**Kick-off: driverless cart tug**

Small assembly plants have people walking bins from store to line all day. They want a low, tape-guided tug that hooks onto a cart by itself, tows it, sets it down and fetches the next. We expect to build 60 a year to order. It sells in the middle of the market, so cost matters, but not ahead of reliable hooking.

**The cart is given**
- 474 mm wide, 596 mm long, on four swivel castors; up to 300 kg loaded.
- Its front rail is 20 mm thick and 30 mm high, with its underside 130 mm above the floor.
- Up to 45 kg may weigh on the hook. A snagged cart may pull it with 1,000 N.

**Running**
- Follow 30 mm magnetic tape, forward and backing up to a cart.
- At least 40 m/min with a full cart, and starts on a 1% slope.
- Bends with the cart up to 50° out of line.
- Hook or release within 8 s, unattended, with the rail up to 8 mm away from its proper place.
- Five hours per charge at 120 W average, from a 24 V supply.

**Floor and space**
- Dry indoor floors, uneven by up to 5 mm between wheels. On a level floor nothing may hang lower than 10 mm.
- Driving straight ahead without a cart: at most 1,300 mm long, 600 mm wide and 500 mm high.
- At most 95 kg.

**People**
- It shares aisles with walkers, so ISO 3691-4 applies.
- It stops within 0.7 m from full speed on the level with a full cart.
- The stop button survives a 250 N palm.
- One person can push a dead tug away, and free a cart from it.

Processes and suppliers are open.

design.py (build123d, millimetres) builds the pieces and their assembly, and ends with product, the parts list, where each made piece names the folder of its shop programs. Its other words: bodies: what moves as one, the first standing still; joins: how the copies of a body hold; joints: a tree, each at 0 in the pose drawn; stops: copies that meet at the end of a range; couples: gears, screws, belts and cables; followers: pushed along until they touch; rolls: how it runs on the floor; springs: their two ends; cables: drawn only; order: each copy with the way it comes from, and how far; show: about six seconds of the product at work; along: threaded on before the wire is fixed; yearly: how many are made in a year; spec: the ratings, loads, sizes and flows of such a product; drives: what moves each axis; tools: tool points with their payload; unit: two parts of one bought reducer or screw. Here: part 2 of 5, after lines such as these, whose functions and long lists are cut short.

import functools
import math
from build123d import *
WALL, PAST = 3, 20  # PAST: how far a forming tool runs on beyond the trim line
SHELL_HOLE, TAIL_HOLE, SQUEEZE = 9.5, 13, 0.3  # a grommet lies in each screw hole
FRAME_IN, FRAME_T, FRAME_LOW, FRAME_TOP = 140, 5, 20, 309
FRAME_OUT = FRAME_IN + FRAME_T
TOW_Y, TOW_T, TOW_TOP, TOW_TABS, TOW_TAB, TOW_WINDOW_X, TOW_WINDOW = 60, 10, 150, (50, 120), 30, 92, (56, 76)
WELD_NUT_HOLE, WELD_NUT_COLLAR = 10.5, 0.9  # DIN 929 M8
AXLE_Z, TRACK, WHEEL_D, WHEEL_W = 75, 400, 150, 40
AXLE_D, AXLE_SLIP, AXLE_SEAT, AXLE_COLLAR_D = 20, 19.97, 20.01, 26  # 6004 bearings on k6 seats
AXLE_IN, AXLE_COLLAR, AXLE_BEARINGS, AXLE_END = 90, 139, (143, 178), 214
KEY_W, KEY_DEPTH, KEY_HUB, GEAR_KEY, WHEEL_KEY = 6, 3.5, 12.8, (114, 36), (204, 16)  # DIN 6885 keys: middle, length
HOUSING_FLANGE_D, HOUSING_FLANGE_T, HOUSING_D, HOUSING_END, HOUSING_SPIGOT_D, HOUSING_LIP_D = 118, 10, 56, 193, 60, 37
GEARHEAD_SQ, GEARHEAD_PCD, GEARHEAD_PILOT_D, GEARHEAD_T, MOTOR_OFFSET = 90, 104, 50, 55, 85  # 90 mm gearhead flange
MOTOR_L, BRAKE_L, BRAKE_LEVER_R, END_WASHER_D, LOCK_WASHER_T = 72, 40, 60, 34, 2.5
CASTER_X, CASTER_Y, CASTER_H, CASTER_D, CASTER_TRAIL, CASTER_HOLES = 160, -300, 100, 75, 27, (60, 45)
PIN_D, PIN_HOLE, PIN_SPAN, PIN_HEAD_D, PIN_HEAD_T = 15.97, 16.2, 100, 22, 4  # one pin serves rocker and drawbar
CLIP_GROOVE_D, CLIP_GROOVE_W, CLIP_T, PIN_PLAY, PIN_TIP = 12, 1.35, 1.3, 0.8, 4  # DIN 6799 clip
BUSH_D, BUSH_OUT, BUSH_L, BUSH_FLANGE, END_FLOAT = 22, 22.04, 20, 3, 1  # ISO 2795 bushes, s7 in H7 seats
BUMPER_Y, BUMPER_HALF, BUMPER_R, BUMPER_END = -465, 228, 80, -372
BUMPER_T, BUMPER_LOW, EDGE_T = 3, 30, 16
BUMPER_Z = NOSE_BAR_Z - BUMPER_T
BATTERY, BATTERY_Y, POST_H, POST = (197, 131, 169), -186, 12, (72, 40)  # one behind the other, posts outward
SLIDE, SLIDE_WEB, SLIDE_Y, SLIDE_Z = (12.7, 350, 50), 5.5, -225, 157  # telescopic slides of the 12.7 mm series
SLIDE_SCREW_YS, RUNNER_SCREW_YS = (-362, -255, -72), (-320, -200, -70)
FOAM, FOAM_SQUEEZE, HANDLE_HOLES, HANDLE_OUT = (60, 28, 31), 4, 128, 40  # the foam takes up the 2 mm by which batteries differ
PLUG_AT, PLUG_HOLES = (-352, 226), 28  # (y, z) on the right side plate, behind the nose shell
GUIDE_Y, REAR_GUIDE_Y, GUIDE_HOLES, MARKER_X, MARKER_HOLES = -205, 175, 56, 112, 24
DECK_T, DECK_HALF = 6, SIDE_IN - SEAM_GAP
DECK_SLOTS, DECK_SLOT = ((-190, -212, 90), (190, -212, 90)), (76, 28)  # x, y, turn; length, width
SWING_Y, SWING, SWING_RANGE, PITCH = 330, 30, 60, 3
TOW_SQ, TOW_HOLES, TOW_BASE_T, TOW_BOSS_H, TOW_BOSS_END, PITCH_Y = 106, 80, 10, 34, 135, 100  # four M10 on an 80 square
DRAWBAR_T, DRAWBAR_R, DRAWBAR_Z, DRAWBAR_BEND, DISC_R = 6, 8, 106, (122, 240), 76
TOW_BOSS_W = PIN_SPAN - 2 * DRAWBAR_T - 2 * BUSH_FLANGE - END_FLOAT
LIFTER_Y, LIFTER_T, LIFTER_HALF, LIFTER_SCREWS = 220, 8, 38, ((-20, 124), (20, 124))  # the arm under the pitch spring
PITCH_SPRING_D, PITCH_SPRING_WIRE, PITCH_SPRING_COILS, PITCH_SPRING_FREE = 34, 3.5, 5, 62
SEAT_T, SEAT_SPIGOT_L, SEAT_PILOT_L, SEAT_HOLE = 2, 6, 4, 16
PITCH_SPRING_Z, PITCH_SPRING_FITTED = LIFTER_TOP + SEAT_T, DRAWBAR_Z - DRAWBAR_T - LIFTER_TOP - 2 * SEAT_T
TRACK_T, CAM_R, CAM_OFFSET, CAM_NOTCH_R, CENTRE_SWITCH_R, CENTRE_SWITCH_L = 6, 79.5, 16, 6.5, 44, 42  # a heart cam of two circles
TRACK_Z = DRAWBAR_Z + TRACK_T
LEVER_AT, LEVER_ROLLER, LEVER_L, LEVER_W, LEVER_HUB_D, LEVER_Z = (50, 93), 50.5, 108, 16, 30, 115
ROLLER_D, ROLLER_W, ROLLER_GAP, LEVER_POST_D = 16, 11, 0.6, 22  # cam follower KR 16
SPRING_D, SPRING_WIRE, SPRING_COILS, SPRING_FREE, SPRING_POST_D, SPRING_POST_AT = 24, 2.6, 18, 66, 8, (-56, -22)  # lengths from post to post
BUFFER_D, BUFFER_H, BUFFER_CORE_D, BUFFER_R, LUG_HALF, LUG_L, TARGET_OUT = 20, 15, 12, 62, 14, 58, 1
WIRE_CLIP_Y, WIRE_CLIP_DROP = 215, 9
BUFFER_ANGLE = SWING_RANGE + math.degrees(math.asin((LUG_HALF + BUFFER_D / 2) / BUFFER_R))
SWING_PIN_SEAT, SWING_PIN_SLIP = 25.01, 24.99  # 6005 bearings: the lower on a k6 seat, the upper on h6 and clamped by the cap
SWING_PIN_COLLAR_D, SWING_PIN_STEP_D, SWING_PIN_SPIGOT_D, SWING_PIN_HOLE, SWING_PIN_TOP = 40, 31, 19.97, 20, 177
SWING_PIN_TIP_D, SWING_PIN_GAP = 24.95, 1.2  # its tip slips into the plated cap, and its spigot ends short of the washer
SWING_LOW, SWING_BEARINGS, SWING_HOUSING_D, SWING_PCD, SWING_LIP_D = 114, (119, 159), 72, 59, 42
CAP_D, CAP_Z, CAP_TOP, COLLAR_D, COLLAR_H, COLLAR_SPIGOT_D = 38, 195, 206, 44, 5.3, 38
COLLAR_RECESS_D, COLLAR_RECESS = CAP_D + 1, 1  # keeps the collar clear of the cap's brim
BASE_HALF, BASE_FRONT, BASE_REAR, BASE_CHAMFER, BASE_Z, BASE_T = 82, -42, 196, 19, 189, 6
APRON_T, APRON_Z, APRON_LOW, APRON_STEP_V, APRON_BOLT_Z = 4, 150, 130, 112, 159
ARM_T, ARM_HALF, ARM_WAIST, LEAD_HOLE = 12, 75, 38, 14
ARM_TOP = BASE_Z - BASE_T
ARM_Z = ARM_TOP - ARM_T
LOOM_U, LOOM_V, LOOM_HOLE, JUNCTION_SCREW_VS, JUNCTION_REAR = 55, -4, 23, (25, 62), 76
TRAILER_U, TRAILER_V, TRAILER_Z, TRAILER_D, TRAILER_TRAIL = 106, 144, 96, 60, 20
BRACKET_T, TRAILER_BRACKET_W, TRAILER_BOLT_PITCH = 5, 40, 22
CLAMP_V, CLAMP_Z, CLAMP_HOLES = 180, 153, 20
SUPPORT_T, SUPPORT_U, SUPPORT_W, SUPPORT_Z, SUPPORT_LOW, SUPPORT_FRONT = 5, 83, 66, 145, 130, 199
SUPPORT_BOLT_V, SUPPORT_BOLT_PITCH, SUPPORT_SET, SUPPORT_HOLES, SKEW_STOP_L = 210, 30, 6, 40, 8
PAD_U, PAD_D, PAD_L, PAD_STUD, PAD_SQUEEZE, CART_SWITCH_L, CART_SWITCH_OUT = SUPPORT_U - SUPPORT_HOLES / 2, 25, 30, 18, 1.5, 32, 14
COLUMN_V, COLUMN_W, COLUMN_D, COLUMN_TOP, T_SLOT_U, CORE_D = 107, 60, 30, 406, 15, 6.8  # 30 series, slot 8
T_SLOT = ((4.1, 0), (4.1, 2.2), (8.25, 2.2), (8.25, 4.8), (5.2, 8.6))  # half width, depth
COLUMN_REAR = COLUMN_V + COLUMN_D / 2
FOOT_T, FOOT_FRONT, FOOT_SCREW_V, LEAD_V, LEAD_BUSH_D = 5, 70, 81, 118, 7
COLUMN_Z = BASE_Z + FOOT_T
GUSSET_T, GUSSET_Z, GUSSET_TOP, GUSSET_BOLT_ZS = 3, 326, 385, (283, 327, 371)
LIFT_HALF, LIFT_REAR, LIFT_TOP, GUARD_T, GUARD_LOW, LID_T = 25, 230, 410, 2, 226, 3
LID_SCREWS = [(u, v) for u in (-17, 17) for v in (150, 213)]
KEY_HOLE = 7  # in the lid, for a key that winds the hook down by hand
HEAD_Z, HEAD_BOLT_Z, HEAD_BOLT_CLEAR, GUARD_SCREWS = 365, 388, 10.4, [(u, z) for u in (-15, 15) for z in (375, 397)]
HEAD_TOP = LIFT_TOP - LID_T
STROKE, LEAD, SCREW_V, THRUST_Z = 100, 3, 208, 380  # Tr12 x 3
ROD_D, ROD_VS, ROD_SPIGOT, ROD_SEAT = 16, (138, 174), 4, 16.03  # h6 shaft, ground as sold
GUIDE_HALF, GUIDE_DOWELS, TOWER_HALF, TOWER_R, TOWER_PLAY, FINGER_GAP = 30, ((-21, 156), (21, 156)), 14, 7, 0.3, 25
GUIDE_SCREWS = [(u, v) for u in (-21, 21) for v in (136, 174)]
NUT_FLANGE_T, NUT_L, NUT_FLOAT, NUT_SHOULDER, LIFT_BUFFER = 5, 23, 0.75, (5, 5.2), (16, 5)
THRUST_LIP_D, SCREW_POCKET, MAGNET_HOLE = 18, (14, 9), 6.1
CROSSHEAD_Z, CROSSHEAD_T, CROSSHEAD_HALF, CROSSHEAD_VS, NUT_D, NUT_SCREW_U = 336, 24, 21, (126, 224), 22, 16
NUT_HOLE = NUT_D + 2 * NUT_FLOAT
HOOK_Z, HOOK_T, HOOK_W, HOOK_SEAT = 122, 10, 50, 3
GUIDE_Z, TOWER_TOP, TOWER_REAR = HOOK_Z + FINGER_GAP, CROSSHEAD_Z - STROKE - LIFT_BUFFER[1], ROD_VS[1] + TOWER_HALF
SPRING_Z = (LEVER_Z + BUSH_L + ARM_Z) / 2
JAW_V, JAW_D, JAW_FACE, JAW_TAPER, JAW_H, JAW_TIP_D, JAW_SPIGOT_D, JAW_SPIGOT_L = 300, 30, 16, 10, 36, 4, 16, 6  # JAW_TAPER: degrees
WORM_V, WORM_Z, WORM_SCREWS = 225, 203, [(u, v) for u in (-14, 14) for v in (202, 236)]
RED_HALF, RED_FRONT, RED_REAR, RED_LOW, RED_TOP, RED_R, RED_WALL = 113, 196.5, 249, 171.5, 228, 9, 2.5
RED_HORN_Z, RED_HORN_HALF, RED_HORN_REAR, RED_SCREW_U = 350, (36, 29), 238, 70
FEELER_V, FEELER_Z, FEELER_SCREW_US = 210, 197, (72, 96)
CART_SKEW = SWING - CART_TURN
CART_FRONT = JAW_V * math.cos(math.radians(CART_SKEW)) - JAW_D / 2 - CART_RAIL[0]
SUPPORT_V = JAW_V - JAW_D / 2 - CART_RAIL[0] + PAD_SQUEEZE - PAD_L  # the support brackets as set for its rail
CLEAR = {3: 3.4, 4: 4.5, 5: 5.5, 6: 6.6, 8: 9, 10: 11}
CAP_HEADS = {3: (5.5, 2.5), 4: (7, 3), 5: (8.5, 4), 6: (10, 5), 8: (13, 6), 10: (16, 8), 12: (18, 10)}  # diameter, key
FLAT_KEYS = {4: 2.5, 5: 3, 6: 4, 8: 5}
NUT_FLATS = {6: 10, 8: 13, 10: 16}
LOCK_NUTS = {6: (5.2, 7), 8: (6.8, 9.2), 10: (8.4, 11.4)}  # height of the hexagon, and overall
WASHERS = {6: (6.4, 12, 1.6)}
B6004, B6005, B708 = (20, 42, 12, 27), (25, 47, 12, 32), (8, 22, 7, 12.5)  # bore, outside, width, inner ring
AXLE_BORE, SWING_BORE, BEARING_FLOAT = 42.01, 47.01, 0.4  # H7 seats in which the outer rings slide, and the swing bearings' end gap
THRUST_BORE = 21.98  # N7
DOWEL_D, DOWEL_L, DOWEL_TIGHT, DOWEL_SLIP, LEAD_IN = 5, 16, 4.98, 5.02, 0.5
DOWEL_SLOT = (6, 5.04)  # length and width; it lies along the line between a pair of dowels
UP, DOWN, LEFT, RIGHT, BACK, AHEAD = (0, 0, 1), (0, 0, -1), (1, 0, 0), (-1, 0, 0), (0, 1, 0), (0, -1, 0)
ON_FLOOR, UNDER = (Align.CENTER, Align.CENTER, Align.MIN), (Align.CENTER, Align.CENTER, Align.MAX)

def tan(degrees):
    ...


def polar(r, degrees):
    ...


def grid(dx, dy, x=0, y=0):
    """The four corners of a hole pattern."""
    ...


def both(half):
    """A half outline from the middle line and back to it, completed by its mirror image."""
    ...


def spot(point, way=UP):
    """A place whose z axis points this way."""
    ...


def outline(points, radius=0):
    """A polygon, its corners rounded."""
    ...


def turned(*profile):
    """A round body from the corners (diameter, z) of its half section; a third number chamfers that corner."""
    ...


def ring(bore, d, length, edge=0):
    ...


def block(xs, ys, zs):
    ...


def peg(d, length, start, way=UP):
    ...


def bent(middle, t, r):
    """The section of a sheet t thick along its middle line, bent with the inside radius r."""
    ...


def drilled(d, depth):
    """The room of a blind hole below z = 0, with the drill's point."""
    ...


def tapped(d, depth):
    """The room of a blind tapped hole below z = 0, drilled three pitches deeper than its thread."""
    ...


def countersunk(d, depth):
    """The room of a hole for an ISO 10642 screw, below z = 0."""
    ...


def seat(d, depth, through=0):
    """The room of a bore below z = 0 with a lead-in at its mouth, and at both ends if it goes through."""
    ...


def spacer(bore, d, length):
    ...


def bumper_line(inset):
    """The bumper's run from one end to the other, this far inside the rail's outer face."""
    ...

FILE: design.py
# ======== Drawbar and swing joint

def make_tow_bracket():
    """Its back lies on z = 0; the pitch pin runs along x."""
    pin_z = PITCH_Y - TOW_Y - TOW_T
    with BuildPart() as bracket:
        with BuildSketch():
            RectangleRounded(TOW_SQ, TOW_SQ, 8)
        extrude(amount=TOW_BASE_T)
        Box(TOW_BOSS_W, TOW_BOSS_H, TOW_BOSS_END - TOW_Y - TOW_T, align=ON_FLOOR)
        with Locations(*grid(TOW_HOLES, TOW_HOLES)):
            Hole(CLEAR[10] / 2)
        with Locations(spot((TOW_BOSS_W / 2, 0, pin_z), LEFT)):
            add(seat(BUSH_D, TOW_BOSS_W, through=True), mode=Mode.SUBTRACT)
        with Locations(*[spot((x, TOW_BOSS_H / 2, y - TOW_Y - TOW_T), BACK) for x, y in LIFTER_SCREWS]):
            add(tapped(8, 15), mode=Mode.SUBTRACT)
    return bracket.part


REAR_GUIDE_SCREWS = [(-GUIDE_HOLES / 2, REAR_GUIDE_Y), (GUIDE_HOLES / 2, REAR_GUIDE_Y)]


def make_spring_arm():
    """The pitch spring stands on it and pushes the drawbar up, which lays the hook unit's weight on the drive wheels."""
    front, tip = TOW_Y + TOW_T + TOW_BASE_T + 12, PITCH_SPRING_D / 2 + 5
    with BuildPart() as arm:
        with BuildSketch():
            add(outline(both([(LIFTER_HALF, front), (LIFTER_HALF, REAR_GUIDE_Y + 15), (tip, LIFTER_Y + tip)]), 6))
        extrude(amount=LIFTER_T)
        for d, points in ((CLEAR[8], LIFTER_SCREWS), (CLEAR[4], REAR_GUIDE_SCREWS), (SEAT_HOLE, [(0, LIFTER_Y)])):
            with Locations(*points):
                Hole(d / 2)
    return arm.part


def make_spring_seat():
    """An M6 bolt through both seats draws the spring short while it is fitted."""
    pilot, flange, spigot, top = SEAT_HOLE - 0.3, PITCH_SPRING_D + 2, PITCH_SPRING_D - 2 * PITCH_SPRING_WIRE - 0.6, SEAT_T + SEAT_SPIGOT_L
    with BuildPart() as spring_seat:
        add(turned((CLEAR[6], -SEAT_PILOT_L), (pilot, -SEAT_PILOT_L, LEAD_IN), (pilot, 0), (flange, 0), (flange, SEAT_T), (spigot, SEAT_T), (spigot, top, 1), (CLEAR[6], top)))
    return spring_seat.part


def make_pitch_spring():
    with BuildPart() as spring:
        add(ring(PITCH_SPRING_D - 2 * PITCH_SPRING_WIRE, PITCH_SPRING_D, PITCH_SPRING_FITTED))
    return spring.part


BUFFER_SPOTS = [polar(BUFFER_R, 90 + s * BUFFER_ANGLE) for s in (-1, 1)]


def make_drawbar():
    """A channel about the swing axis. Its ears' front corners meet the tow bracket at the ends of the pitch."""
    t, web_z, flat = DRAWBAR_T, DRAWBAR_Z - DRAWBAR_T, PIN_SPAN / 2 - DRAWBAR_T - DRAWBAR_R
    ear = web_z - DRAWBAR_R - AXLE_Z
    nose = (PITCH_Y - TOW_Y - TOW_T - TOW_BASE_T) / math.cos(math.radians(PITCH)) - (ear - 1) * tan(PITCH)
    front, rear, pin_y, x = DRAWBAR_BEND[0] - SWING_Y, DRAWBAR_BEND[1] - SWING_Y, PITCH_Y - SWING_Y, (PIN_SPAN - t) / 2
    with BuildPart() as bar:
        section = bent([(-x, AXLE_Z - ear + 1), (-x, web_z + t / 2), (x, web_z + t / 2), (x, AXLE_Z - ear + 1)], t, DRAWBAR_R)
        extrude(Plane.XZ.offset(-front) * section, rear - front, dir=BACK)
        for s in (-1, 1):
            add(block((s * (x - t / 2), s * (x + t / 2)), (pin_y - nose, front), (AXLE_Z - ear + 1, AXLE_Z + ear - 1)))
        with BuildSketch(Plane.XY.offset(web_z)):
            Circle(DISC_R)
            add(outline(both([(flat - 1, rear), (flat - 1, 0)])))
        extrude(amount=t)
        with Locations(spot((0, pin_y, AXLE_Z), LEFT)):
            Hole(PIN_HOLE / 2)
        Hole(SWING_PIN_HOLE / 2)
        with Locations((0, LIFTER_Y - SWING_Y)):
            Hole(SEAT_HOLE / 2)
        with Locations((0, CENTRE_SWITCH_R)):
            Hole(8 / 2)
        with Locations(*BUFFER_SPOTS):
            Hole(CLEAR[8] / 2)
        with Locations(spot((-PIN_SPAN / 2, WIRE_CLIP_Y - SWING_Y, AXLE_Z), RIGHT)):
            Hole(4 / 2, t)
    return bar.part


def make_detent_track(stock=0):
    """Its flanks fall toward the notch from both ends of the swing, so the sprung roller always turns the hook unit back to centre."""
    front, side = -SWING_PIN_COLLAR_D / 2 - 6, DISC_R - 2
    with BuildPart() as track:
        with BuildSketch() as heart:
            with Locations((-CAM_OFFSET, 0), (CAM_OFFSET, 0)):
                Circle(CAM_R)
            fillet(heart.vertices().sort_by(Axis.Y)[-1], CAM_NOTCH_R)
            add(outline(both([(-front, front), (side, -BUFFER_D / 2), (side + 2 * CAM_OFFSET, CAM_R + CAM_OFFSET)]), 8), mode=Mode.INTERSECT)
            if stock:
                offset(amount=stock)
        extrude(amount=TRACK_T)
        Hole((SWING_PIN_HOLE + 0.3) / 2)
        with Locations((0, CENTRE_SWITCH_R), *BUFFER_SPOTS):
            Hole(CLEAR[8] / 2)
    return track.part


def lever_turn(swing):
    """The way that the detent lever points in the hook unit, with its roller on the track at this swing."""
    lobe, reach = Vector(polar(CAM_OFFSET, 180 * (swing > 0) - swing)) - Vector(LEVER_AT), CAM_R + ROLLER_D / 2
    return math.degrees(math.atan2(lobe.Y, lobe.X) - math.acos((lobe.length ** 2 + LEVER_ROLLER ** 2 - reach ** 2) / (2 * lobe.length * LEVER_ROLLER)))


def make_detent_lever():
    with BuildPart() as lever:
        with BuildSketch() as shape:
            Circle(LEVER_HUB_D / 2)
            with Locations((LEVER_L / 2, 0)):
                SlotCenterToCenter(LEVER_L, LEVER_W)
            fillet(shape.vertices().filter_by(lambda v: 0 < v.X < LEVER_HUB_D and abs(abs(v.Y) - LEVER_W / 2) < 0.01), 11)
        extrude(amount=BUSH_L)
        with Locations((0, 0, BUSH_L)):
            add(seat(BUSH_D, BUSH_L, through=True), mode=Mode.SUBTRACT)
        with Locations((LEVER_ROLLER, 0), (LEVER_L, 0)):
            Hole(6 / 2)
    return lever.part


def make_lever_post():
    """It hangs from the arm plate; the lever comes off downward once its clip is drawn."""
    groove, shoulder = LEVER_Z - CLIP_GROOVE_W, LEVER_Z + BUSH_L + 0.3
    with BuildPart() as post:
        add(turned((0, groove - PIN_TIP), (PIN_D, groove - PIN_TIP, 1), (PIN_D, groove), (CLIP_GROOVE_D, groove), (CLIP_GROOVE_D, LEVER_Z), (PIN_D, LEVER_Z),
                   (PIN_D, shoulder), (LEVER_POST_D, shoulder), (LEVER_POST_D, ARM_Z, LEAD_IN), (0, ARM_Z)))
        with Locations((0, 0, ARM_Z)):
            add(tapped(8, 18), mode=Mode.SUBTRACT)
    return post.part


SWING_PIN_LOW = DRAWBAR_Z - DRAWBAR_T + SWING_PIN_GAP


def make_swing_pin():
    seat_top, tip = (z + B6005[2] for z in SWING_BEARINGS)
    with BuildPart() as pin:
        add(turned((0, SWING_PIN_LOW), (SWING_PIN_SPIGOT_D, SWING_PIN_LOW, LEAD_IN), (SWING_PIN_SPIGOT_D, TRACK_Z), (SWING_PIN_COLLAR_D, TRACK_Z),
                   (SWING_PIN_COLLAR_D, TRACK_Z + 5), (SWING_PIN_STEP_D, TRACK_Z + 5), (SWING_PIN_STEP_D, SWING_BEARINGS[0]), (SWING_PIN_SEAT, SWING_BEARINGS[0]),
                   (SWING_PIN_SEAT, seat_top), (SWING_PIN_SLIP, seat_top + 1), (SWING_PIN_SLIP, tip - 1), (SWING_PIN_TIP_D, tip), (SWING_PIN_TIP_D, SWING_PIN_TOP, 1), (0, SWING_PIN_TOP)))
        with Locations((0, 0, SWING_PIN_TOP)):
            add(tapped(8, 18), mode=Mode.SUBTRACT)
        with Locations(spot((0, 0, SWING_PIN_LOW), DOWN)):
            add(tapped(12, 22), mode=Mode.SUBTRACT)
    return pin.part


def make_pin_washer():
    with BuildPart() as disc:
        Cylinder(SWING_PIN_COLLAR_D / 2, FRAME_T, align=ON_FLOOR)
        Hole(13 / 2)
    return disc.part


def make_swing_sleeve():
    return spacer(B6005[0] + 0.25, SWING_PIN_STEP_D, SWING_BEARINGS[1] - SWING_BEARINGS[0] - B6005[2])


def make_swing_spacer():
    """It lies between the outer rings, a little shorter than the sleeve, so that the bearings aren't pinched."""
    return spacer(SWING_LIP_D, B6005[1] - 0.2, SWING_BEARINGS[1] - SWING_BEARINGS[0] - B6005[2] - 0.2)


SWING_SCREWS = [polar(SWING_PCD / 2, a) for a in (45, 135, 225, 315)]
SWING_DOWELS = [polar(SWING_PCD / 2, a) for a in (0, 180)]


def make_swing_housing():
    """Its lug holds the centre switch's steel target, and meets the buffers."""
    with BuildPart() as housing:
        with BuildSketch(Plane.XY.offset(SWING_LOW)) as shape:
            Circle(SWING_HOUSING_D / 2)
            with Locations((0, LUG_L / 2)):
                SlotCenterToCenter(LUG_L, 2 * LUG_HALF, rotation=90)
            fillet(shape.vertices().filter_by(lambda v: 0 < v.Y < LUG_L - 1 and abs(abs(v.X) - LUG_HALF) < 0.01), 11)
        extrude(amount=ARM_Z - SWING_LOW)
        with Locations((0, 0, ARM_Z)):
            Hole(SWING_LIP_D / 2)
            add(seat(SWING_BORE, ARM_Z - SWING_BEARINGS[0] + BEARING_FLOAT), mode=Mode.SUBTRACT)
            with Locations(*SWING_SCREWS):
                add(tapped(6, 15), mode=Mode.SUBTRACT)
            with Locations(*SWING_DOWELS):
                add(drilled(DOWEL_TIGHT, DOWEL_L / 2 + 3), mode=Mode.SUBTRACT)
        with Locations(spot((0, CENTRE_SWITCH_R, SWING_LOW), DOWN)):
            add(drilled(DOWEL_TIGHT, DOWEL_L + 2), mode=Mode.SUBTRACT)
    return housing.part


SPRING_RUN = Vector(LEVER_AT) + Vector(polar(LEVER_L, lever_turn(SWING))) - Vector(SPRING_POST_AT)
SPRING_FITTED = round(SPRING_RUN.length - SPRING_POST_D, 2)


def make_detent_spring():
    with BuildPart() as spring:
        add(ring(SPRING_D - 2 * SPRING_WIRE, SPRING_D, SPRING_FITTED))
    return spring.part


CAP_SCREW_Z = CAP_TOP - 8


def make_swing_cap():
    foot, roof = SWING_BEARINGS[1] + B6005[2], SWING_PIN_TOP + 1
    with BuildPart() as cap:
        add(turned((B6005[0], foot, LEAD_IN), (SWING_PIN_STEP_D, foot, 0.3), (SWING_PIN_STEP_D, CAP_Z), (CAP_D, CAP_Z), (CAP_D, CAP_TOP, 1),
                   (14, CAP_TOP), (14, CAP_SCREW_Z), (CLEAR[8], CAP_SCREW_Z), (CLEAR[8], roof), (B6005[0], roof)))
    return cap.part


def make_swing_collar():
    bore, floor = SWING_PIN_STEP_D + 0.5, COLLAR_H - COLLAR_RECESS
    with BuildPart() as collar:
        add(turned((bore, -BASE_T + 0.2), (COLLAR_SPIGOT_D - 0.3, -BASE_T + 0.2, LEAD_IN), (COLLAR_SPIGOT_D - 0.3, 0), (COLLAR_D, 0), (COLLAR_D, COLLAR_H, 1),
                   (COLLAR_RECESS_D, COLLAR_H, 0.3), (COLLAR_RECESS_D, floor), (bore, floor, LEAD_IN)))
    return collar.part


# ======== Hook unit

COLUMN_SCREWS = [(u, COLUMN_V) for u in (-T_SLOT_U, T_SLOT_U)]
FOOT_SCREWS = [(u, FOOT_SCREW_V) for u in (-T_SLOT_U, T_SLOT_U)]
LEAD_HOLES = [(u, LEAD_V) for u in (-T_SLOT_U, T_SLOT_U)]
ARM_REAR, MOTOR_LEAD_AT, FEELER_LEAD_AT = RED_REAR - RED_WALL, (-38, WORM_V), (38, WORM_V)
DOWEL_SLOTS_AT, DOWEL_HOLES_AT = (SWING_DOWELS[0], GUIDE_DOWELS[1]), (SWING_DOWELS[1], GUIDE_DOWELS[0])
SUPPORT_BOLTS = [(side * SUPPORT_U + s * SUPPORT_BOLT_PITCH / 2, SUPPORT_BOLT_V) for side in (1, -1) for s in (-1, 1)]


def tower_plan(play=0, rear=TOWER_REAR):
    """The guide block's tower, or the way for it through a plate."""
    return outline(both([(TOWER_HALF + play, COLUMN_REAR - play), (TOWER_HALF + play, rear + play)]), TOWER_R + play)


def make_arm_plate():
    """The hook unit's spine: swing housing, detent, column, guide, lift motor and support brackets all bolt to it.
    Of each pair of dowels, one locates in a reamed hole and the other clocks in a slot, which takes up the error in their distance."""
    wing, front = RED_HALF - RED_WALL - 4, BASE_FRONT + APRON_T + 2
    with BuildPart() as plate:
        with BuildSketch():
            add(outline(both([(ARM_HALF - 17, front), (ARM_HALF, front + 17), (ARM_HALF, LEVER_AT[1] + 11), (ARM_WAIST, COLUMN_REAR + 4), (ARM_WAIST, RED_FRONT + 4),
                              (wing, RED_FRONT + 4), (wing, ARM_REAR)]), 6))
            add(tower_plan(TOWER_PLAY), mode=Mode.SUBTRACT)
        extrude(amount=ARM_T)
        with BuildSketch():
            with Locations(*DOWEL_HOLES_AT):
                Circle(DOWEL_SLIP / 2)
            with Locations(*DOWEL_SLOTS_AT):
                SlotOverall(*DOWEL_SLOT)
        extrude(amount=ARM_T, mode=Mode.SUBTRACT)
        chamfer(plate.edges(Select.LAST).group_by(Axis.Z)[0], LEAD_IN)
        Hole(SWING_LIP_D / 2)
        for d, points in ((LOOM_HOLE, [(LOOM_U, LOOM_V)]), (LEAD_HOLE, [MOTOR_LEAD_AT, FEELER_LEAD_AT]), (CLEAR[8], COLUMN_SCREWS), (CLEAR[6], GUIDE_SCREWS), (CLEAR[4], WORM_SCREWS),
                          (CLEAR[4], LEAD_HOLES), (6, [*FOOT_SCREWS, *SUPPORT_BOLTS, SPRING_POST_AT]),
                          (4, [(LOOM_U, v) for v in JUNCTION_SCREW_VS]), (4, [(u, FEELER_V + 14) for u in FEELER_SCREW_US])):
            with Locations(*points):
                Hole(d / 2)
        with Locations(*[(u, v, ARM_T) for u, v in SWING_SCREWS]):
            add(countersunk(6, ARM_T), mode=Mode.SUBTRACT)
        with Locations((*LEVER_AT, ARM_T)):
            add(countersunk(8, ARM_T), mode=Mode.SUBTRACT)
        with Locations(*[spot((u, ARM_REAR, ARM_T / 2), BACK) for u in (-RED_SCREW_U, RED_SCREW_U)]):
            add(tapped(4, 9), mode=Mode.SUBTRACT)
    return plate.part


def base_plan(inset=0):
    """The base seen from above; its front corners follow the apron's bends."""
    u, v, c = BASE_HALF - inset, BASE_FRONT + inset, BASE_CHAMFER - inset * (1 - tan(22.5))
    with BuildSketch() as plan:
        add(outline(both([(u - c, v), (u, v + c), (u, BASE_REAR)])))
        fillet(plan.vertices().filter_by_position(Axis.Y, BASE_FRONT, 0), 2 * APRON_T - inset)
    return plan.sketch


def make_base_top():
    with BuildPart() as top:
        with BuildSketch():
            add(base_plan())
            add(tower_plan(TOWER_PLAY, RED_REAR), mode=Mode.SUBTRACT)
            with Locations((0, BASE_REAR)):
                RectangleRounded(44, 20, 2, mode=Mode.SUBTRACT)  # for the gearbox
        extrude(amount=BASE_T)
        for d, points in ((COLLAR_SPIGOT_D, [(0, 0)]), (LOOM_HOLE, [(LOOM_U, LOOM_V)]), (CLEAR[8], COLUMN_SCREWS),
                          (CLEAR[6], [*GUIDE_SCREWS, *FOOT_SCREWS]), (LEAD_BUSH_D, LEAD_HOLES)):
            with Locations(*points):
                Hole(d / 2)
    return top.part


APRON_BOLTS = [(TRAILER_V + s * TRAILER_BOLT_PITCH / 2, APRON_BOLT_Z) for s in (-1, 1)]
CLAMP_SCREWS = [(CLAMP_V + s * CLAMP_HOLES / 2, CLAMP_Z) for s in (-1, 1)]


def make_base_apron():
    with BuildPart() as apron:
        with BuildSketch(Plane.XY.offset(APRON_LOW)):
            add(base_plan())
            add(base_plan(APRON_T), mode=Mode.SUBTRACT)
        extrude(amount=ARM_TOP - APRON_LOW)
        with BuildSketch(Plane.YZ):
            add(outline([(BASE_FRONT, APRON_LOW), (APRON_STEP_V, APRON_LOW), (APRON_STEP_V - APRON_Z + APRON_LOW, APRON_Z), (BASE_FRONT, APRON_Z)]))
            with Locations(*APRON_BOLTS):
                Circle(CLEAR[6] / 2)
            with Locations(*CLAMP_SCREWS):
                Circle(CLEAR[4] / 2)
        extrude(amount=BASE_HALF, both=True, mode=Mode.SUBTRACT)
    return apron.part


def make_caster_bracket():
    t = BRACKET_T
    with BuildPart() as bracket:
        section = bent([(BASE_HALF + t / 2, APRON_BOLT_Z + 11), (BASE_HALF + t / 2, TRAILER_Z + t / 2), (TRAILER_U + 15, TRAILER_Z + t / 2)], t, t)
        extrude(Plane.XZ * section, TRAILER_BRACKET_W / 2, both=True)
        with Locations((TRAILER_U, 0, TRAILER_Z)):
            Hole(CLEAR[10] / 2)
        with Locations(*[spot((BASE_HALF, s * TRAILER_BOLT_PITCH / 2, APRON_BOLT_Z), LEFT) for s in (-1, 1)]):
            Hole(CLEAR[6] / 2)
    return bracket.part


def make_support_bracket():
    """Carries a pad that the hook draws the cart's rail against, a switch, and a steel stop for a skew cart; the slots set it to the rail's thickness."""
    t = SUPPORT_T
    with BuildPart() as bracket:
        section = bent([(SUPPORT_FRONT, ARM_Z - t / 2), (SUPPORT_V - t / 2, ARM_Z - t / 2), (SUPPORT_V - t / 2, SUPPORT_LOW)], t, t)
        extrude(Plane.YZ * section, SUPPORT_W / 2, both=True)
        with BuildSketch(Plane.XY.offset(ARM_Z)):
            with Locations((0, SUPPORT_BOLT_V)), GridLocations(SUPPORT_BOLT_PITCH, 0, 2, 1):
                SlotCenterToCenter(SUPPORT_SET, CLEAR[6], rotation=90)
        extrude(amount=-t, mode=Mode.SUBTRACT)
        with Locations(*[spot((s * SUPPORT_HOLES / 2, SUPPORT_V, SUPPORT_Z), BACK) for s in (-1, 1)]):
            Hole(CLEAR[8] / 2)
        with Locations(spot((0, SUPPORT_V, SUPPORT_Z), BACK)):
            Hole(8 / 2)
    return bracket.part


def make_column_foot():
    half = COLUMN_W / 2
    with BuildPart() as foot:
        with BuildSketch():
            add(outline(both([(half - 9, FOOT_FRONT), (half, FOOT_FRONT + 12), (half, COLUMN_REAR)]), 2))
            with Locations(*[(u, COLUMN_REAR) for u, _ in LEAD_HOLES]):
                SlotOverall(12, 5, rotation=90, mode=Mode.SUBTRACT)  # for the limit switches' leads
        extrude(amount=FOOT_T)
        with Locations(*COLUMN_SCREWS):
            Hole(CLEAR[8] / 2)
        with Locations(*FOOT_SCREWS):
            Hole(CLEAR[6] / 2)
    return foot.part


def column_section():
    slot = outline(both([(T_SLOT[0][0], 1), *((w, -depth) for w, depth in T_SLOT[1:])]))
    with BuildSketch() as section:
        RectangleRounded(COLUMN_W, COLUMN_D, 2)
        with Locations(*[Location((u, s * COLUMN_D / 2), 90 - 90 * s) for u in (-T_SLOT_U, T_SLOT_U) for s in (-1, 1)],
                       *[Location((s * COLUMN_W / 2, 0), -90 * s) for s in (-1, 1)]):
            add(slot, mode=Mode.SUBTRACT)
        with Locations((-T_SLOT_U, 0), (T_SLOT_U, 0)):
            Circle(CORE_D / 2, mode=Mode.SUBTRACT)
        add(outline(both([(4.5, -12.8), (4.5, -9), (8.5, -4.5), (8.5, 4.5), (4.5, 9), (4.5, 12.8)])), mode=Mode.SUBTRACT)
    return section.sketch


def make_column():
    with BuildPart() as column:
        extrude(column_section(), COLUMN_TOP - COLUMN_Z)
        with Locations((-T_SLOT_U, 0), (T_SLOT_U, 0)):
            Cylinder(8 / 2, 20, align=ON_FLOOR, mode=Mode.SUBTRACT)
        with Locations(*[spot((u, -COLUMN_D / 2, HEAD_BOLT_Z - COLUMN_Z), AHEAD) for u in (-T_SLOT_U, T_SLOT_U)]):
            Hole(CLEAR[6] / 2)
            add(drilled(HEAD_BOLT_CLEAR, T_SLOT[3][1]), mode=Mode.SUBTRACT)  # lets the screw's head through the slot's lips
    return column.part


def make_left_gusset():
    t, u = GUSSET_T, COLUMN_W / 2
    front, foot = COLUMN_V - COLUMN_D / 2, (COLUMN_REAR + 3, ROD_VS[1] + 11)
    with BuildPart() as gusset:
        with BuildSketch(Plane.YZ.offset(u)):
            add(outline([(front + 2, BASE_Z + 2 * t + 0.5), (BASE_REAR, BASE_Z + 2 * t + 0.5), (BASE_REAR, GUSSET_Z - 40), (BASE_REAR - 16, GUSSET_Z),
                         (COLUMN_REAR, GUSSET_Z), (COLUMN_REAR, GUSSET_TOP), (front + 2, GUSSET_TOP)], 3))
            with Locations(*[(COLUMN_V, z) for z in GUSSET_BOLT_ZS]):
                Circle(CLEAR[6] / 2, mode=Mode.SUBTRACT)
        extrude(amount=t)
        section = bent([(u + t / 2, BASE_Z + 2 * t + 1), (u + t / 2, BASE_Z + t / 2), (TOWER_HALF + 0.5, BASE_Z + t / 2)], t, t)
        extrude(Plane.XZ.offset(-foot[0]) * section, foot[1] - foot[0], dir=BACK)
        with Locations(*[(u, v, BASE_Z) for u, v in GUIDE_SCREWS[2:]]):
            Hole(CLEAR[6] / 2)
    return gusset.part


def make_right_gusset():
    with BuildPart() as gusset:
        add(make_left_gusset())
        mirror(about=Plane.YZ, mode=Mode.REPLACE)
    return gusset.part


def make_guide_block():
    """Its tower rises through the base, which sets the bushes 60 apart; the column stands against the tower's front."""
    with BuildPart() as guide:
        add(block((-GUIDE_HALF, GUIDE_HALF), (COLUMN_REAR, TOWER_REAR), (GUIDE_Z, ARM_Z)))
        extrude(Plane.XY.offset(ARM_Z) * tower_plan(), TOWER_TOP - ARM_Z, dir=UP)
        with Locations(*[(0, v, TOWER_TOP) for v in ROD_VS]):
            add(seat(BUSH_D, TOWER_TOP - GUIDE_Z, through=True), mode=Mode.SUBTRACT)
        with Locations(*[(u, v, ARM_Z) for u, v in GUIDE_SCREWS]):
            Hole(6 / 2)
        with Locations(*[(u, v, ARM_Z) for u, v in GUIDE_DOWELS]):
            Hole(DOWEL_TIGHT / 2)
    return guide.part


ROD_L = CROSSHEAD_Z + ROD_SPIGOT - HOOK_Z + HOOK_SEAT


def make_guide_rod():
    with BuildPart() as rod:
        add(turned((0, 0), (ROD_D, 0, LEAD_IN), (ROD_D, ROD_L, LEAD_IN), (0, ROD_L)))
        with Locations((0, 0, ROD_L), spot((0, 0, 0), DOWN)):
            add(tapped(8, 20), mode=Mode.SUBTRACT)
    return rod.part


def make_crosshead():
    with BuildPart() as head:
        add(block((-CROSSHEAD_HALF, CROSSHEAD_HALF), CROSSHEAD_VS, (0, CROSSHEAD_T)))
        with Locations(*[(0, v, CROSSHEAD_T) for v in ROD_VS]):
            CounterBoreHole(CLEAR[8] / 2, SCREW_POCKET[0] / 2, SCREW_POCKET[1])
        with Locations(*[spot((0, v, 0), DOWN) for v in ROD_VS]):
            add(seat(ROD_SEAT, ROD_SPIGOT), mode=Mode.SUBTRACT)
        with Locations(spot((0, SCREW_V, 0), DOWN)):
            add(seat(NUT_HOLE, CROSSHEAD_T), mode=Mode.SUBTRACT)  # the nut floats in it, and follows the screw
        with Locations(*[spot((u, SCREW_V, 0), DOWN) for u in (-NUT_SCREW_U, NUT_SCREW_U)]):
            add(tapped(4, 10), mode=Mode.SUBTRACT)
        with Locations(*[spot((u, CROSSHEAD_VS[0], CROSSHEAD_T / 2), AHEAD) for u in (-T_SLOT_U, T_SLOT_U)]):
            add(drilled(MAGNET_HOLE, 3), mode=Mode.SUBTRACT)  # for the limit switches' magnets
    return head.part


def make_hook():
    """Its top lies on z = 0. Bored seats space the rods, as in the crosshead."""
    front, end = ROD_VS[0] - 16, JAW_D / 2 + 2
    with BuildPart() as hook:
        with BuildSketch():
            add(outline(both([(HOOK_W / 2, front), (HOOK_W / 2, SCREW_V), (end, JAW_V + end)]), 10))
        extrude(amount=-HOOK_T)
        with Locations((0, JAW_V)):
            Hole((JAW_SPIGOT_D + 0.3) / 2)
        with Locations(*[spot((0, v, -HOOK_T), DOWN) for v in ROD_VS]):
            add(countersunk(8, HOOK_T), mode=Mode.SUBTRACT)
        with Locations(*[(0, v) for v in ROD_VS]):
            add(seat(ROD_SEAT, HOOK_SEAT), mode=Mode.SUBTRACT)
    return hook.part


def make_hook_jaw():
    """As it rises, its point rolls the cart up to the pads and its slim taper squeezes them; the rail then bears on the upright face, which doesn't lift it."""
    neck = JAW_D - 2 * PAD_SQUEEZE, JAW_FACE + round(PAD_SQUEEZE / tan(JAW_TAPER), 1)
    with BuildPart() as jaw:
        add(turned((0, -JAW_SPIGOT_L), (JAW_SPIGOT_D, -JAW_SPIGOT_L, LEAD_IN), (JAW_SPIGOT_D, 0), (JAW_D, 0), (JAW_D, JAW_FACE), neck, (JAW_TIP_D, JAW_H), (0, JAW_H)))
    return jaw.part


def make_head_block():
    """The lift screw hangs from it."""
    half, rear = LIFT_HALF - GUARD_T - 0.2, LIFT_REAR - GUARD_T
    with BuildPart() as head:
        add(block((-half, half), (COLUMN_REAR, rear), (HEAD_Z, HEAD_TOP)))
        fillet(head.edges().filter_by(Axis.Z).group_by(Axis.Y)[-1], 3)
        with Locations((0, SCREW_V, HEAD_TOP)):
            Hole(THRUST_LIP_D / 2)
            add(seat(THRUST_BORE, HEAD_TOP - THRUST_Z), mode=Mode.SUBTRACT)
        with Locations(*[(u, v, HEAD_TOP) for u, v in LID_SCREWS]):
            add(tapped(4, 9), mode=Mode.SUBTRACT)
        with Locations(*[spot((u, COLUMN_REAR, HEAD_BOLT_Z), AHEAD) for u in (-T_SLOT_U, T_SLOT_U)]):
            add(tapped(6, 16), mode=Mode.SUBTRACT)
        with Locations(*[spot((u, rear, z), BACK) for u, z in GUARD_SCREWS]):
            add(tapped(4, 7.5), mode=Mode.SUBTRACT)
    return head.part


def make_thrust_sleeve():
    return spacer(THRUST_LIP_D + 0.5, B708[1] - 0.1, HEAD_TOP - THRUST_Z - 2 * B708[2])


def make_left_guard():
    """The two guards meet behind the lift screw."""
    u, v = LIFT_HALF - GUARD_T / 2, LIFT_REAR - GUARD_T / 2
    with BuildPart() as guard:
        extrude(Plane.XY.offset(GUARD_LOW) * bent([(0.25, v), (u, v), (u, COLUMN_REAR + 0.5)], GUARD_T, GUARD_T), HEAD_TOP - GUARD_LOW - 0.3, dir=UP)
        with Locations(*[spot((u, LIFT_REAR, z), BACK) for u, z in GUARD_SCREWS[2:]]):
            Hole(CLEAR[4] / 2, GUARD_T)
    return guard.part


def make_right_guard():
    with BuildPart() as guard:
        add(make_left_guard())
        mirror(about=Plane.YZ, mode=Mode.REPLACE)
    return guard.part


def make_lift_lid():
    with BuildPart() as lid:
        with BuildSketch():
            add(outline(both([(LIFT_HALF, COLUMN_REAR + 0.3), (LIFT_HALF, LIFT_REAR)]), 3))
        extrude(amount=LID_T)
        with Locations(*[(u, v, LID_T) for u, v in LID_SCREWS]):
            add(countersunk(4, LID_T), mode=Mode.SUBTRACT)
        with Locations((0, SCREW_V)):
            Hole(KEY_HOLE / 2)
    return lid.part


def red_body(wall):
    with BuildPart() as horn:
        for z, half, rear in ((RED_TOP - PAST, RED_HORN_HALF[0], RED_REAR - RED_R), (RED_HORN_Z + wall, RED_HORN_HALF[1], RED_HORN_REAR)):
            with BuildSketch(Plane.XY.offset(z)) as section:
                add(outline(both([(half - wall, RED_FRONT - wall), (half - wall, rear - wall)])))
                fillet(section.vertices().group_by(Axis.Y)[-1], 6 - wall)
        loft(ruled=True)
    with BuildPart() as body:
        add(block((wall - RED_HALF, RED_HALF - wall), (RED_FRONT + wall, RED_REAR - wall), (RED_LOW - wall, RED_TOP - wall)))
        fillet(body.edges().filter_by(Axis.X).group_by(Axis.Z)[-1], RED_R - wall)
        ends = body.faces().sort_by(Axis.X)
        fillet([e for f in (ends[0], ends[-1]) for e in f.edges() if e.center().Z > RED_LOW + 1], 5 - wall)
        add(horn.part)
    return body.part


def make_motor_cover():
    """Open below, and toward the column."""
    with BuildPart() as cover:
        add(red_body(0))
        add(red_body(RED_WALL), mode=Mode.SUBTRACT)
        add(block((-ARM_WAIST - 6, ARM_WAIST + 6), (BASE_REAR, RED_FRONT + RED_WALL + 1), (RED_LOW, ARM_TOP + 0.5)), mode=Mode.SUBTRACT)
        add(block((-LIFT_HALF - 1, LIFT_HALF + 1), (BASE_REAR, RED_FRONT + RED_WALL + 1), (RED_LOW, RED_TOP - PAST + 1)), mode=Mode.SUBTRACT)
        with BuildSketch(Plane.YZ.offset(RED_HALF)):
            with Locations((FEELER_V, RED_LOW)):
                SlotCenterToCenter(2 * (FEELER_Z - RED_LOW), 16, rotation=90)
        extrude(amount=-RED_WALL - 1, mode=Mode.SUBTRACT)
        with Locations(*[spot((u, RED_REAR, ARM_Z + ARM_T / 2), BACK) for u in (-RED_SCREW_U, RED_SCREW_U)]):
            Hole(CLEAR[4] / 2, RED_WALL + 1)
    return cover.part


# ======== Standard parts

def hexagon(flats, z0, z1):
    with BuildPart() as prism:
        with BuildSketch(Plane.XY.offset(z0)):
            RegularPolygon(flats / 2, 6, major_radius=False)
        extrude(amount=z1 - z0)
    return prism.part

@functools.cache
def cap_screw(d, length):
    head, key = CAP_HEADS[d]
    return turned((0, -length), (d, -length, 0.5), (d, 0), (head, 0), (head, d, d / 10), (0, d)) - hexagon(key, 0.45 * d, d)


@functools.cache
def button_screw(d, length):
    head, high = 1.9 * d, 0.55 * d
    return turned((0, -length), (d, -length, 0.5), (d, 0), (head, 0), (head, 0.15 * high), (0.9 * head, 0.4 * high), (0.7 * head, 0.78 * high),
                  (0.45 * head, high), (0, high)) - hexagon(FLAT_KEYS[d], 0.3 * high, high)


@functools.cache
def flat_screw(d, length):
    return turned((0, -length), (d, -length, 0.4), (d, -0.62 * d), (2.24 * d, 0), (0, 0)) - hexagon(FLAT_KEYS[d], -0.45 * d, 0)


@functools.cache
def shoulder_screw(d, length, shoulder, head):
    """Its shoulder stands on z = 0; shoulder and head are a diameter and a length."""
    top = shoulder[1] + head[1]
    return turned((0, -length), (d, -length, 0.4), (d, 0), (shoulder[0], 0), shoulder, (head[0], shoulder[1]), (head[0], top, 0.6), (0, top)) - hexagon(FLAT_KEYS[d], top - 0.45 * d, top)


@functools.cache
def nut(d, flats, high):
    return hexagon(flats, 0, high) - peg(d, high, (0, 0, 0))


def lock_nut(d):
    flats, (body, high) = NUT_FLATS[d], LOCK_NUTS[d]
    return nut(d, flats, body) + Pos(0, 0, body) * ring(d, 0.94 * flats, high - body)


def washer(d):
    return ring(*WASHERS[d])


def inner_ring(bore, outside, width, split_d):
    return ring(bore, split_d, width, 0.3)


def outer_ring(bore, outside, width, split_d):
    """With its seals, which lie a little below the faces."""
    land, gap = outside - (outside - split_d) / 2.5, split_d + 0.4
    return turned((gap, 0.4), (land, 0.4), (land, 0), (outside, 0, 0.3), (outside, width, 0.3), (land, width), (land, width - 0.4), (gap, width - 0.4))


def make_key(length):
    with BuildPart() as key:
        with BuildSketch(Plane.YZ.offset(AXLE_D / 2 - KEY_DEPTH)):
            SlotOverall(length, KEY_W, rotation=90)
        extrude(amount=KEY_W)
    return key.part


def make_dowel():
    return turned((0, 0), (DOWEL_D, 0, 0.5), (DOWEL_D, DOWEL_L, 0.5), (0, DOWEL_L))


def make_pin_clip():
    return ring(CLIP_GROOVE_D, 23, CLIP_T) - block((0, 12), (-5.2, 5.2), (0, 2))


def make_flanged_bush():
    return turned((16.03, 0, 0.3), (28, 0), (28, BUSH_FLANGE), (16.03, BUSH_FLANGE, 0.3)) + Pos(0, 0, BUSH_FLANGE - BUSH_L) * ring(16.03, BUSH_OUT, BUSH_L - 1, 0.3)


def make_slot_grommet():
    with BuildPart() as grommet:
        for z, thick, more in ((-2, 2, 7), (0, DECK_T, 0), (DECK_T, 2, 7)):
            with BuildSketch(Plane.XY.offset(z)):
                SlotOverall(DECK_SLOT[0] + more, DECK_SLOT[1] + more)
                SlotOverall(DECK_SLOT[0] - 3, DECK_SLOT[1] - 3, mode=Mode.SUBTRACT)
            extrude(amount=thick)
    return grommet.part


def shell_grommet(hole, shoulder, inner_d, outer_d, lips):
    """The shell's outer face is z = 0."""
    bore, low = shoulder[0] + 0.5, -WALL - lips[0]
    return turned((bore, low), (inner_d, low), (inner_d, -WALL), (hole, -WALL), (hole, 0), (outer_d, 0), (outer_d, lips[1]), (bore, lips[1]))


def make_weld_nut():
    return nut(8, 14, 6.5) + Pos(0, 0, -WELD_NUT_COLLAR) * ring(8, WELD_NUT_HOLE - 0.1, WELD_NUT_COLLAR)


def make_lift_buffer():
    d, high = LIFT_BUFFER
    return turned((0, 0), (d, 0), (0.84 * d, -high), (0, -high))


def make_spring_post():
    """Its groove takes the spring's hook."""
    d, groove = SPRING_POST_D, ARM_Z - SPRING_Z
    return turned((0, -10), (6, -10, 0.5), (6, 0), (d, 0), (d, groove - 2), (5, groove), (d, groove + 2), (d, groove + 4, 0.5), (0, groove + 4)) + hexagon(10, 0, 6)


def make_roller_stud():
    """Its shoulder bears on z = 0, and the roller runs below."""
    low = -ROLLER_W - 2 * ROLLER_GAP
    return turned((0, 16), (6, 16, 0.5), (6, 0), (12, 0), (12, -1.5), (8, -1.5), (8, low + 1.5), (12, low + 1.5), (12, low), (0, low)) - hexagon(3, low, low + 3)


def make_detent_roller():
    top, low = -ROLLER_GAP, -ROLLER_GAP - ROLLER_W
    return turned((8.05, top - 1), (12.2, top - 1), (12.2, top), (ROLLER_D, top, 0.3), (ROLLER_D, low, 0.3), (12.2, low), (12.2, low + 1), (8.05, low + 1))


CLAMP_LEAD = (BASE_HALF - APRON_T - 9, SUPPORT_Z)  # u, z


def make_lead_clamp():
    """Its back lies on x = 0, about the middle of its two screws."""
    with BuildPart() as clamp:
        add(block((-13, 0), (-CLAMP_HOLES / 2 - 5, CLAMP_HOLES / 2 + 5), (CLAMP_LEAD[1] - CLAMP_Z - 4, 5)))
        with Locations(*[spot((0, s * CLAMP_HOLES / 2, 0), LEFT) for s in (-1, 1)]):
            Hole(4 / 2, 8)
        with Locations(spot((CLAMP_LEAD[0] - BASE_HALF + APRON_T, 0, CLAMP_LEAD[1] - CLAMP_Z), BACK)):
            Hole(3.2 / 2)
    return clamp.part


def make_cart_pad():
    return turned((0, -PAD_STUD), (8, -PAD_STUD, 0.5), (8, 0), (PAD_D, 0), (PAD_D, PAD_L, 2), (0, PAD_L))


def make_squeezed_pad():
    cos, sin = polar(1, CART_SKEW)
    with BuildPart() as pad:
        add(make_cart_pad())
        split(bisect_by=Plane((0, 0, (CART_FRONT + SQUEEZE - PAD_U * sin) / cos - SUPPORT_V), z_dir=(sin, 0, cos)), keep=Keep.BOTTOM)
    return pad.part


def make_wire_clip():
    with BuildPart() as clip:
        add(block((-5, 5), (-WIRE_CLIP_DROP, 5), (0, 2)))
        add(peg(6.4, 10, (-5, -WIRE_CLIP_DROP, 3.2), LEFT))
        add(peg(3.2, 10, (-5, -WIRE_CLIP_DROP, 3.2), LEFT), mode=Mode.SUBTRACT)
        Hole(CLEAR[4] / 2)
    return clip.part


def make_slot_nut():
    """It lies in a slot of the column, whose face is z = 0."""
    with BuildPart() as slot_nut:
        with BuildSketch(Plane.XZ):
            add(outline(both([(3.9, -0.6), (3.9, -2.2), (7.9, -2.2), (7.9, -4.7), (5.8, -7.2)])))
        extrude(amount=8, both=True)
        Hole(6 / 2)
    return slot_nut.part


def make_column_cap():
    with BuildPart() as cap:
        with BuildSketch():
            RectangleRounded(COLUMN_W, COLUMN_D, 2)
        extrude(amount=LIFT_TOP - COLUMN_TOP)
        chamfer(cap.edges().group_by(Axis.Z)[-1], 0.8)
        with Locations((-T_SLOT_U, 0), (T_SLOT_U, 0)):
            Cylinder((CORE_D + 0.08) / 2, 10, align=UNDER)
    return cap.part


# ======== Bought units, drawn from outside

GEARHEAD_BACK = FRAME_IN - GEARHEAD_T
GEARHEAD_SCREWS = [polar(GEARHEAD_PCD / 2, a) for a in (45, 135, 225, 315)]


def make_gearhead():
    """A flat parallel-shaft gearhead; z is the distance from the tug's middle."""
    with BuildPart() as case:
        with BuildSketch(Plane.XY.offset(GEARHEAD_BACK)):
            with Locations((0, MOTOR_OFFSET / 2)):
                RectangleRounded(GEARHEAD_SQ, GEARHEAD_SQ + MOTOR_OFFSET, 7)
        extrude(amount=GEARHEAD_T)
        add(peg(GEARHEAD_PILOT_D - 0.04, AXLE_BEARINGS[0] - FRAME_IN, (0, 0, FRAME_IN)))
        add(turned((0, GEARHEAD_BACK), (30.2, GEARHEAD_BACK), (30.2, 104), (78, 104), (78, 120), (30.2, 120), (30.2, FRAME_IN), (HOUSING_LIP_D, FRAME_IN),
                   (HOUSING_LIP_D, FRAME_OUT), (0, FRAME_OUT)), mode=Mode.SUBTRACT)
        with Locations(*[(x, y, FRAME_IN) for x, y in GEARHEAD_SCREWS]):
            Hole(8 / 2, 20)
    return case.part


def make_gearhead_output():
    low, top = GEARHEAD_BACK + 1, AXLE_COLLAR - 0.5
    return turned((AXLE_D, low), (30, low), (30, 104.2), (77, 104.2), (77, 119.8), (30, 119.8), (30, top), (AXLE_D, top, LEAD_IN)) - block((0, KEY_HUB), (-3, 3), (low, top))


def make_wheel_motor():
    """Its flange lies on z = 0; the socket for windings and Hall sensors faces +y."""
    with BuildPart() as motor:
        with BuildSketch():
            RectangleRounded(GEARHEAD_SQ, GEARHEAD_SQ, 7)
        extrude(amount=-10)
        add(turned((0, -MOTOR_L), (86, -MOTOR_L, 2), (86, -10), (0, -10)))
        add(block((-11, 11), (36, 52), (-44, -24)))
    return motor.part


def make_wheel_brake():
    """Spring-applied. A Bowden cable, whose sheath ends on the ear, pulls the lever that frees it."""
    with BuildPart() as brake:
        add(turned((0, -BRAKE_L), (76, -BRAKE_L, 3), (76, -14), (70, -14), (70, -8), (80, -8), (80, 0), (0, 0)))
        add(block((-7, 7), (32, 46), (-20, -8)))
        add(peg(6, BRAKE_LEVER_R - 30, (0, 34, -26), BACK))
        add(block((-6, 6), (30, BRAKE_LEVER_R + 6), (-BRAKE_L, 3 - BRAKE_L)))
        add(peg(1.5, BRAKE_L - 26, (0, BRAKE_LEVER_R, -BRAKE_L)))
    return brake.part


def make_caster_plate():
    with BuildPart() as plate:
        with BuildSketch(Plane.XY.offset(CASTER_H - 3)):
            RectangleRounded(CASTER_HOLES[0] + 20, CASTER_HOLES[1] + 20, 8)
            with Locations(*grid(*CASTER_HOLES)):
                Circle(CLEAR[8] / 2, mode=Mode.SUBTRACT)
        extrude(amount=3)
        add(caster_race(CASTER_H - 3, 50))
    return plate.part


def caster_race(top, d):
    """The fixed half of a swivel head, with the king pin that holds the fork."""
    return turned((0, top), (d, top), (d, top - 6, 2), (12, top - 6), (12, top - 13.2), (18, top - 13.2), (18, top - 15.5), (0, top - 15.5))


def make_caster_stem():
    return caster_race(TRAILER_Z - 5, 40) + hexagon(19, TRAILER_Z - 5, TRAILER_Z) + peg(10, 20, (0, 0, TRAILER_Z))


def caster_fork(top, d, wheel_d, trail):
    """top: the top of its swivel head; the floor is z = 0 and the wheel trails toward +y."""
    with BuildPart() as fork:
        add(turned((12.2, top - 6.1), (d, top - 6.1, 2), (d, top - 13), (12.2, top - 13)))
        for x in (-17, 14):
            with BuildSketch(Plane.YZ.offset(x)):
                add(outline([(-0.3 * d, top - 11), (0.32 * d, top - 11), (trail + 11, wheel_d / 2 + 4), (trail + 6, wheel_d / 2 - 11), (trail - 11, wheel_d / 2 - 8)], 3))
            extrude(amount=3)
        add(peg(10, 34, (-17, trail, wheel_d / 2), LEFT))
        with Locations(spot((17, trail, wheel_d / 2), LEFT), spot((-17, trail, wheel_d / 2), RIGHT)):
            add(hexagon(13, 0, 5))
    return fork.part


def caster_wheel(d):
    return turned((10.1, -13.8), (20, -13.8), (20, -8), (d - 18, -8), (d - 16, -12), (d, -12, 3), (d, 12, 3), (d - 16, 12), (d - 18, 8), (20, 8), (20, 13.8), (10.1, 13.8))


def make_bumper_edge():
    low, top, x = BUMPER_LOW - 3, BUMPER_Z + BUMPER_T + 3, BUMPER_HALF
    with BuildPart() as edge:
        with BuildLine() as run:
            FilletPolyline(*bumper_line(0), radius=BUMPER_R)
        with BuildSketch(Plane.XZ.offset(-BUMPER_END)) as section:
            add(outline([(x, low), (x + EDGE_T, low), (x + EDGE_T, top), (x, top)]))
            fillet(section.vertices().group_by(Axis.X)[-1], 10)
            with Locations(*[(x + EDGE_T, (low + top) / 2 + dz) for dz in (-6, 0, 6)]):
                Circle(1.5)
        sweep(path=run.line)
    return edge.part


def make_battery():
    with BuildPart() as battery:
        Box(*BATTERY[:2], BATTERY[2] - POST_H, align=ON_FLOOR)
        chamfer(battery.edges().filter_by(Axis.Z) + battery.edges().group_by(Axis.Z)[0], 2)
        with Locations(*[(s * POST[0], -POST[1], BATTERY[2] - POST_H) for s in (-1, 1)]):
            Box(16, 16, POST_H, align=ON_FLOOR)
    return battery.part


def make_battery_fuse():
    """Its holder clamps round the post."""
    return block((-12, 52), (-12, 12), (0, POST_H)) - Box(16, 16, POST_H, align=ON_FLOOR)


def make_tray_slide():
    """The fixed member, with its back on x = 0."""
    with BuildPart() as slide:
        Box(SLIDE[0] - 1, *SLIDE[1:], align=(Align.MIN, Align.CENTER, Align.CENTER))
        with Locations((SLIDE_WEB, 0, 0)):
            Box(SLIDE[0], SLIDE[1], SLIDE[2] - 16, align=(Align.MIN, Align.CENTER, Align.CENTER), mode=Mode.SUBTRACT)
        with Locations(*[spot((0, y - SLIDE_Y, 0), LEFT) for y in SLIDE_SCREW_YS]):
            Hole(4 / 2)
    return slide.part


def make_tray_runner():
    """The moving member; the tab at its front frees the lock."""
    half = SLIDE[2] / 2 - 8.1
    with BuildPart() as runner:
        add(block((SLIDE_WEB + 0.5, SLIDE[0]), (-SLIDE[1] / 2, SLIDE[1] / 2), (-half, half)))
        add(block((SLIDE[0] - 4, SLIDE[0]), (-SLIDE[1] / 2 - 8, 0), (-6, 6)))
        with Locations(*[spot((0, y - SLIDE_Y, 0), LEFT) for y in RUNNER_SCREW_YS]):
            Hole(4 / 2)
    return runner.part


def make_tray_handle():
    """Its feet stand on z = 0."""
    half = HANDLE_HOLES / 2
    with BuildPart() as handle:
        with BuildLine() as bow:
            FilletPolyline((-half, 0, 0), (-half, 0, HANDLE_OUT), (half, 0, HANDLE_OUT), (half, 0, 0), radius=16)
        with BuildSketch():
            with Locations((-half, 0)):
                Circle(12 / 2)
        sweep(path=bow.line)
        with Locations((-half, 0), (half, 0)):
            Hole(5 / 2, 12)
    return handle.part


def make_battery_socket():
    with BuildPart() as socket:
        Box(48, 37, 19, align=ON_FLOOR)
        add(block((-24, -10), (-11, 11), (6, 16)), mode=Mode.SUBTRACT)
        with Locations(*[(0, s * PLUG_HOLES / 2) for s in (-1, 1)]):
            Hole(CLEAR[3] / 2)
    return socket.part


def make_battery_plug():
    return block((-56, -24), (-16, 16), (3, 19)) + block((-24, -10), (-11, 11), (6, 16))
